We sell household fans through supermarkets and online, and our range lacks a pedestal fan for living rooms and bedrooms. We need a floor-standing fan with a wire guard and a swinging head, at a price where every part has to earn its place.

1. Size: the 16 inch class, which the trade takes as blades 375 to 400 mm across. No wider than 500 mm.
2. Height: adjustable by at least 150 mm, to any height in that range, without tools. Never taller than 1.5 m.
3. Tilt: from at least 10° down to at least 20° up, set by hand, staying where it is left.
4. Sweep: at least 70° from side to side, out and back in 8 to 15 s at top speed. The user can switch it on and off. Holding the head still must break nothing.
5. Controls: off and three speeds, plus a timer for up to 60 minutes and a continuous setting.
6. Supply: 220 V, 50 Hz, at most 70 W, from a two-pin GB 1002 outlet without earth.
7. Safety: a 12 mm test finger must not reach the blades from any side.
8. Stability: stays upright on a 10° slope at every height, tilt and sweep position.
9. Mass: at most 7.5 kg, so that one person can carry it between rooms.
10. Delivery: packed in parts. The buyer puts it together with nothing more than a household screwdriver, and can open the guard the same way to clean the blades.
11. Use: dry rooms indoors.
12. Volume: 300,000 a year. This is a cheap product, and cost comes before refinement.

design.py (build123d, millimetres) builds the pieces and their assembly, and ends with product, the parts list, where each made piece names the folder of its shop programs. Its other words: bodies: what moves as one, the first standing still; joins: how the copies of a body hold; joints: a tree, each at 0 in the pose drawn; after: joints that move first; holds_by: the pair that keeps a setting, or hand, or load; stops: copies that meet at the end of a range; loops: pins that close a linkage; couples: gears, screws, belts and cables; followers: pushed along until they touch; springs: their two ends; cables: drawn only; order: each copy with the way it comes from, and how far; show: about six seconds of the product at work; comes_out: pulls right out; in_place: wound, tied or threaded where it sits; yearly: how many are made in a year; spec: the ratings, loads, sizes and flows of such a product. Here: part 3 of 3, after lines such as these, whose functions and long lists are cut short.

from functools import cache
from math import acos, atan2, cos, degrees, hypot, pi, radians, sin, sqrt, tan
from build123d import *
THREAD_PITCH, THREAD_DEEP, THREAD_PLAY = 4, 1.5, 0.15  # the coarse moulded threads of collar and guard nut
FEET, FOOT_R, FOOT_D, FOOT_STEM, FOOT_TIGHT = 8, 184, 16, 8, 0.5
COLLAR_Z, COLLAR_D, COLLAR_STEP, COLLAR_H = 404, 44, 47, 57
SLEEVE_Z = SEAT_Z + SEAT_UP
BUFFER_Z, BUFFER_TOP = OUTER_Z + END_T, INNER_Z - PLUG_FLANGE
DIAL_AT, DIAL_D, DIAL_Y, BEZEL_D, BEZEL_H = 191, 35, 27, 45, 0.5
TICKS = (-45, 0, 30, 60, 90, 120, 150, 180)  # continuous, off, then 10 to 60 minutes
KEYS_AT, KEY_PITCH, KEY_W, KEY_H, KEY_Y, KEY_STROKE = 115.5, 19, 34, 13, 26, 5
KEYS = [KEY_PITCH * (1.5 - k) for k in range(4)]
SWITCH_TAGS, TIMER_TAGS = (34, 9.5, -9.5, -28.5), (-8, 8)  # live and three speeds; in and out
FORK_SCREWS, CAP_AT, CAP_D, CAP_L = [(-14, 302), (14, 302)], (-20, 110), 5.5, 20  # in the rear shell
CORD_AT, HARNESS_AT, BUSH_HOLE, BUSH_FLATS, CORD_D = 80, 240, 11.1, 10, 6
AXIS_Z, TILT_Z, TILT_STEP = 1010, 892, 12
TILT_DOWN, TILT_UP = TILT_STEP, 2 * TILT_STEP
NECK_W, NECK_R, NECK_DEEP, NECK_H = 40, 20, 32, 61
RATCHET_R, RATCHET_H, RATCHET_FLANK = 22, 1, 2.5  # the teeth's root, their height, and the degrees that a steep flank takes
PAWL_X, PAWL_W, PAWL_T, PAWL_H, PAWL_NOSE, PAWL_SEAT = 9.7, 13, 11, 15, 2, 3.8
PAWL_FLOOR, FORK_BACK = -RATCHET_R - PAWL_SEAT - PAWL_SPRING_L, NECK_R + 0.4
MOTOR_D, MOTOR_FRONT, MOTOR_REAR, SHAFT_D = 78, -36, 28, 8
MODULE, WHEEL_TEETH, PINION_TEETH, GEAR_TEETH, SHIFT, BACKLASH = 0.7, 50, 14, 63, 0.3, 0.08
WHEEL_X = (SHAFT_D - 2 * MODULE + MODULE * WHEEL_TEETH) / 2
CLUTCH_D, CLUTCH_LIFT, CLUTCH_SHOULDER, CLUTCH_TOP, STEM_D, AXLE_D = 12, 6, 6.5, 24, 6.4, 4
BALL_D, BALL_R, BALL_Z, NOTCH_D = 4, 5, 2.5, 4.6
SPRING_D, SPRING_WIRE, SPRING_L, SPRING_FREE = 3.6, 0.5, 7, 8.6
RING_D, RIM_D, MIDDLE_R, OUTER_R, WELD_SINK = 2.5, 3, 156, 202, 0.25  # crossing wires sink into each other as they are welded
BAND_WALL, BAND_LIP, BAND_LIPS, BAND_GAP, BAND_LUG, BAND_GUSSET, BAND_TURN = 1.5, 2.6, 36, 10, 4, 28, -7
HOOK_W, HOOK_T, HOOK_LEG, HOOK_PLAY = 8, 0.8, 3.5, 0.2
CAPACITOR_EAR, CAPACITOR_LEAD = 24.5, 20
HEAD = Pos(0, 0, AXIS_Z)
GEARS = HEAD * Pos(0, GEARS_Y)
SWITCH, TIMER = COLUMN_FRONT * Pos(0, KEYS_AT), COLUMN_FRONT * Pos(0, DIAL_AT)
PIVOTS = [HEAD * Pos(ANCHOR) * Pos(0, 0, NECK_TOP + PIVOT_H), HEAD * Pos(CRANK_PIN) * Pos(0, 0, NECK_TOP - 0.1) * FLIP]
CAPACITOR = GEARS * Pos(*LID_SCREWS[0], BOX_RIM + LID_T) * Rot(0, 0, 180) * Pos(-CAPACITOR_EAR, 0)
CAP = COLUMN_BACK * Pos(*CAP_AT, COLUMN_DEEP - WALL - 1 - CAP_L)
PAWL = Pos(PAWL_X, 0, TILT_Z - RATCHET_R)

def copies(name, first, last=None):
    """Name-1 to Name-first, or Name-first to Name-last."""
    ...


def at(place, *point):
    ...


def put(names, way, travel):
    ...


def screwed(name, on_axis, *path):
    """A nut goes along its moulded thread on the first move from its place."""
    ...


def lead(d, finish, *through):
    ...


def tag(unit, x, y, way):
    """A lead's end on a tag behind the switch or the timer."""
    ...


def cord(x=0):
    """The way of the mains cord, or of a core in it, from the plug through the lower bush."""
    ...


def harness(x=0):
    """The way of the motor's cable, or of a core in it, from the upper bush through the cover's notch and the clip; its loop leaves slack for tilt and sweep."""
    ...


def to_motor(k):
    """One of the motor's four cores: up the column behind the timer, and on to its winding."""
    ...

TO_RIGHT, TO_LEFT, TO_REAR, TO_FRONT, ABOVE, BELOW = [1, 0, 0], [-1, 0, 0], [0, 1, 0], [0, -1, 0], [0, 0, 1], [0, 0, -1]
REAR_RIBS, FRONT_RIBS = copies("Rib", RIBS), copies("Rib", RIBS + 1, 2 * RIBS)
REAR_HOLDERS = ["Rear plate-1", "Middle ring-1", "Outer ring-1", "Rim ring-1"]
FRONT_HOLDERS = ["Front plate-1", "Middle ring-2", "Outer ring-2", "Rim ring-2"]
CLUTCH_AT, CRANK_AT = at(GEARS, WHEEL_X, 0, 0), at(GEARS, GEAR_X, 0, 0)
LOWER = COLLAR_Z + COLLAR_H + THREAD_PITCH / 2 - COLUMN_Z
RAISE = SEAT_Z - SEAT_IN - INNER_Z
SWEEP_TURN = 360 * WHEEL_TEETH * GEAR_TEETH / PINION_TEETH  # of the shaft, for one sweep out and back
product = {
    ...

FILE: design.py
    "joints": [
        {"name": "collar", "type": "screw", "on": "stand", "moves": "collar", "at": [0, 0, COLLAR_Z], "axis": ABOVE, "pitch": THREAD_PITCH, "range": [0, 5 * 360], "comes_out": True},
        {"name": "height", "type": "turn-slide", "on": "stand", "moves": "column", "at": [0, 0, SLEEVE_Z], "axis": ABOVE, "range": [LOWER, RAISE], "after": {"collar": 180},
         "holds_by": ["Split sleeve-1", "Inner tube-1"]},  # the collar nut's cone does the squeezing; the sleeve is drawn as squeezed
        {"name": "timer", "type": "hinge", "on": "column", "moves": "dial", "at": at(TIMER, 0, 0, DIAL_Y), "axis": TO_REAR, "range": [TICKS[0], TICKS[-1]]},
        *[{"name": f"key {k}", "type": "slide", "on": "column", "moves": f"key {k}", "at": at(SWITCH, 0, y, KEY_Y), "axis": TO_REAR, "range": [0, KEY_STROKE]} for k, y in enumerate(KEYS, 1)],  # the switch latches one at a time
        {"name": "tilt", "type": "hinge", "on": "column", "moves": "neck", "at": [0, 0, TILT_Z], "axis": TO_LEFT, "range": [-TILT_DOWN, TILT_UP], "holds_by": ["Pawl-1", "Neck-1"]},
        {"name": "pawl", "type": "slide", "on": "column", "moves": "pawl", "at": at(PAWL, 0, 0, -PAWL_H / 2), "axis": ABOVE, "range": [-RATCHET_H - 0.2, 0.1]},
        {"name": "sweep", "type": "hinge", "on": "neck", "moves": "head", "at": [0, 0, TILT_Z + NECK_H], "axis": ABOVE, "range": [-41, 41]},  # greased; no stops: crank and link turn it back within a degree of these ends
        {"name": "spin", "type": "hinge", "on": "head", "moves": "rotor", "at": [0, 0, AXIS_Z], "axis": TO_REAR},
        {"name": "wheel", "type": "hinge", "on": "head", "moves": "wheel", "at": CLUTCH_AT, "axis": ABOVE},
        # Lifted, the pin stands still while the wheel turns round it, and the balls hold it up behind the crest in the lid
        {"name": "clutch", "type": "slide", "on": "wheel", "moves": "clutch", "at": CLUTCH_AT, "axis": ABOVE, "range": [0, CLUTCH_LIFT], "holds_by": ["Ball-1", "Gearbox lid-1"]},
        *[{"name": f"ball {k}", "type": "slide", "on": "clutch", "moves": f"ball {k}", "at": at(GEARS, WHEEL_X, 0, BALL_Z), "axis": way, "range": [-1, 0]} for k, way in ((1, TO_RIGHT), (2, TO_LEFT))],
        {"name": "crank", "type": "hinge", "on": "head", "moves": "crank", "at": CRANK_AT, "axis": ABOVE},
        {"name": "link", "type": "hinge", "on": "crank", "moves": "link", "at": at(PIVOTS[1], 0, 0, -1), "axis": ABOVE},
    ],
    "stops": [
        {"joint": "height.slide", "at": LOWER, "between": ["Front shell-1", "Collar nut-1"]}, {"joint": "height.slide", "at": RAISE, "between": ["Guide plug-1", "Collar seat-1"]},
        *[{"joint": "tilt", "at": end, "between": ["Neck-1", "Fork-1"]} for end in (-TILT_DOWN, TILT_UP)],
        {"joint": "clutch", "at": 0, "between": ["Clutch pin-1", "Gearbox-1"]}, {"joint": "clutch", "at": CLUTCH_LIFT, "between": ["Clutch pin-1", "Gearbox lid-1"]},
    ],
    "loops": [{"between": ["link", "neck"], "at": at(PIVOTS[0], 0, 0, -1), "axis": ABOVE}],

    "couples": [
        {"follows": "wheel", "drive": "spin", "ratio": 1 / WHEEL_TEETH, "between": ["Worm wheel-1", "Motor shaft-1"]},
        {"follows": "crank", "drive": "wheel", "ratio": -PINION_TEETH / GEAR_TEETH, "between": ["Output gear-1", "Clutch pin-1"]},  # only while the pin is down
    ],
    "followers": [
        *[{"joint": f"ball {k}", "between": [f"Ball-{k}", "Worm wheel-1", "Gearbox lid-1"], "toward": 1} for k in (1, 2)],
        {"joint": "pawl", "between": ["Pawl-1", "Neck-1"], "toward": 1},
    ],
    "springs": [
        {"copy": "Clutch spring-1", "from": ["ball 2", at(GEARS, WHEEL_X - SPRING_L / 2, 0, BALL_Z)], "to": ["ball 1", at(GEARS, WHEEL_X + SPRING_L / 2, 0, BALL_Z)]},
        {"copy": "Pawl spring-1", "from": ["column", [PAWL_X, 0, TILT_Z + PAWL_FLOOR]], "to": ["pawl", at(PAWL, 0, 0, -PAWL_SEAT)]},
        {"copy": "Buffer spring-1", "from": ["stand", [0, 0, BUFFER_Z]], "to": ["column", [0, 0, BUFFER_TOP]]},
    ],
    "cables": [
        lead(CORD_D, "black", *cord()),  # 1.8 m long, of which only the end at the fan is laid out
        lead(CORD_D, "black", *harness()),
        lead(2, "brown", *cord(1.2), ["column", at(SWITCH, -14, 0, -12), ABOVE], tag(TIMER, TIMER_TAGS[0], -15, TO_FRONT)),
        lead(2, "brown", tag(TIMER, TIMER_TAGS[1], -15, TO_REAR), tag(SWITCH, 0, SWITCH_TAGS[0], TO_FRONT)),
        *[lead(1.6, colour, tag(SWITCH, 0, y, TO_REAR), ["column", at(SWITCH, 8 + 2 * k, y + 12, -12), ABOVE], *to_motor(k))
          for k, (y, colour) in enumerate(zip(SWITCH_TAGS[1:], ("white", "grey", "red")))],
        lead(2, "blue", *cord(-1.2), *[["column", at(CAP, 0, -0.7, z), TO_REAR] for z in (-4, CAP_L - 5)]),
        lead(1.6, "blue", *[["column", at(CAP, 0, 0.7, z), TO_FRONT] for z in (CAP_L - 5, -4)], *to_motor(3)),
        *[lead(1.8, "yellow", ["head", at(CAPACITOR, x, CAPACITOR_LEAD, 7.5), TO_FRONT], ["head", at(HEAD, -20 + x / 2, MOTOR_REAR, 22), TO_FRONT]) for x in (-9, 9)],
    ],
    "order": [
        {"group": "base", "steps": [put("Base-1", ABOVE, 50), put(copies("Foot", FEET), BELOW, 20), put("Weight-1", BELOW, 20), put(copies("Weight screw", 4), BELOW, 20)]},

        {"group": "pole", "steps": [
            put("Tube end-1", ABOVE, 10), put("Weld nut-1", ABOVE, 10), put("Outer tube-1", ABOVE, 20), put("Buffer spring-1", ABOVE, 400),
            {"group": "inner tube", "steps": [put("Inner tube-1", ABOVE, 10), put("Guide plug-1", BELOW, 20)]},
            put("@inner tube", ABOVE, 130), put("Collar seat-1", ABOVE, 230), put("Split sleeve-1", ABOVE, 170), screwed("Collar nut-1", [0, 0, COLLAR_Z], [0, 0, 22], [0, 0, 180])]},
        {"group": "column", "steps": [
            put("Rear shell-1", TO_REAR, 10), put("Fork-1", TO_FRONT, 40), put(copies("Fork screw", 2), TO_REAR, 20), put("Pawl spring-1", ABOVE, 70), put("Pawl-1", ABOVE, 60),
            put("Neck-1", ABOVE, 60), put("Tilt washer-1", TO_RIGHT, 10), put("Tilt washer-2", TO_LEFT, 10), put("Tilt bolt-1", TO_LEFT, 65), put("Tilt nut-1", TO_RIGHT, 15),
            put("Link-1", ABOVE, 10), put("Link washer-1", ABOVE, 10), put("Link screw-1", ABOVE, 15),
            {"group": "drive", "steps": [
                put(["Motor-1", "Motor shaft-1"], ABOVE, 10), put("Swivel post-1", BELOW, 20), put("Cross pin-1", TO_RIGHT, 20),
                {"group": "gearbox", "steps": [put("Gearbox-1", ABOVE, 10), put("Output gear-1", ABOVE, 70), put("Crank-1", BELOW, 15), put("Crank screw-1", BELOW, 15)]},
                put("@gearbox", TO_REAR, 45), put("Cable clip-1", BELOW, 15), put(copies("Gearbox screw", 2, 3), TO_REAR, 15), put("Worm wheel-1", ABOVE, 20),
                {"group": "clutch", "steps": [put("Clutch pin-1", ABOVE, 10), put("Clutch spring-1", TO_RIGHT, 15), put("Ball-1", TO_RIGHT, 8), put("Ball-2", TO_LEFT, 8)]},
                put("@clutch", ABOVE, 35), put("Gearbox lid-1", ABOVE, 30), put("Gearbox screw-1", TO_REAR, 15), put("Capacitor-1", ABOVE, 20), put(copies("Lid screw", 3), ABOVE, 20)]},
            put("@drive", ABOVE, 45), put("Post screw-1", TO_LEFT, 40), put("Link washer-2", BELOW, 10), put("Link screw-2", BELOW, 15),
            # Both cables are led through the open rear shell, their neutrals are spliced, and the other cores go on the tags before the front shell shuts it
            put(copies("Cord bush", 2), TO_REAR, 20), put(["Crimp cap-1", "Crimp sleeve-1"], TO_FRONT, 25),
            {"group": "controls", "steps": [
                {"group": "switch", "steps": [put(["Speed switch-1", *copies("Switch plunger", 4)], TO_REAR, 10), put(copies("Key", 4), TO_FRONT, 20)]},
                {"group": "timer", "steps": [put(["Timer-1", "Timer spindle-1"], TO_REAR, 10), put("Dial-1", TO_FRONT, 20)]},
                put("Front shell-1", TO_FRONT, 10), put("Socket nut-1", TO_REAR, 25), put("@switch", TO_REAR, 50), put("@timer", TO_REAR, 50), put(copies("Unit screw", 4), TO_REAR, 20)]},
            put("@controls", TO_FRONT, 40), put(copies("Shell screw", 6), TO_REAR, 40),
            put("Front cover-1", TO_FRONT, 150), put(copies("Front cover screw", 4), TO_FRONT, 25), put("Rear cover-1", TO_REAR, 100), put("Rear cover screw-1", TO_REAR, 20),
            put("Sweep knob-1", ABOVE, 50), put("Knob screw-1", ABOVE, 60)]},
        {"group": "pole bolt", "steps": [put("Pole bolt-1", BELOW, 10), put("Hand knob-1", BELOW, 10), put("Pole washer-1", ABOVE, 25)]},
        {"group": "socket bolt", "steps": [put("Socket bolt-1", TO_REAR, 10), put("Thumb knob-1", TO_REAR, 10), put("Socket washer-1", TO_FRONT, 55)]},
        {"group": "blade nut", "steps": [put("Blade nut-1", TO_REAR, 10), put("Shaft nut-1", TO_FRONT, 25)]},
        # The buyer joins base, pole and column by hand, and fits guards and impeller
        put("@base", ABOVE, 50), put("@pole", ABOVE, 40), put("@pole bolt", BELOW, 30), put("@column", ABOVE, 50), put("@socket bolt", TO_REAR, 55), put("Mains plug-1", ABOVE, 20),
        {"group": "rear guard", "steps": [put("Rear plate-1", TO_REAR, 10), put(REAR_RIBS, TO_FRONT, 10), put(REAR_HOLDERS[1:3], TO_FRONT, 60), put("Rim ring-1", TO_FRONT, 10)]},
        put("@rear guard", TO_FRONT, 100), screwed("Guard nut-1", [0, 0, AXIS_Z], [0, -18, 0], [0, -85, 0]), put("Impeller-1", TO_FRONT, 60), put("@blade nut", TO_FRONT, 20),
        {"group": "front guard", "steps": [
            put("Front plate-1", TO_REAR, 10), put(FRONT_RIBS, TO_FRONT, 10), put(FRONT_HOLDERS[1:3], TO_REAR, 60), put("Rim ring-2", TO_REAR, 10), put("Guard hook-1", ABOVE, 10),
            put("Badge-1", TO_FRONT, 10), put(copies("Badge screw", 3), TO_REAR, 15)]},
        {"put": ["@front guard"], "path": [[0, 0, HOOK_LEG + RIM_D], [0, -60, 0]]}, {"put": ["Rim band-1"], "in_place": "opened"},
        put("Band nut-1", list(Vector(-1, 0, 0).rotate(Axis.Y, -BAND_TURN)), 25), put("Band screw-1", list(Vector(1, 0, 0).rotate(Axis.Y, -BAND_TURN)), 35),
    ],
    "show": [
        {"move": {"timer": 120}, "seconds": 0.6}, {"move": {"key 3": KEY_STROKE}, "seconds": 0.4},
        {"move": {"spin": SWEEP_TURN}, "seconds": 5, "steady": True}, {"move": {"tilt": TILT_UP}, "seconds": 0.8},
    ],
    "spec": {"volts": 220, "watts": 60, "size": [450, None, 1236], "grams": 7000,
             "loads": [{"joint": "wheel", "newton_metres": 0.19}]},  # at which the ball clutch slips
}
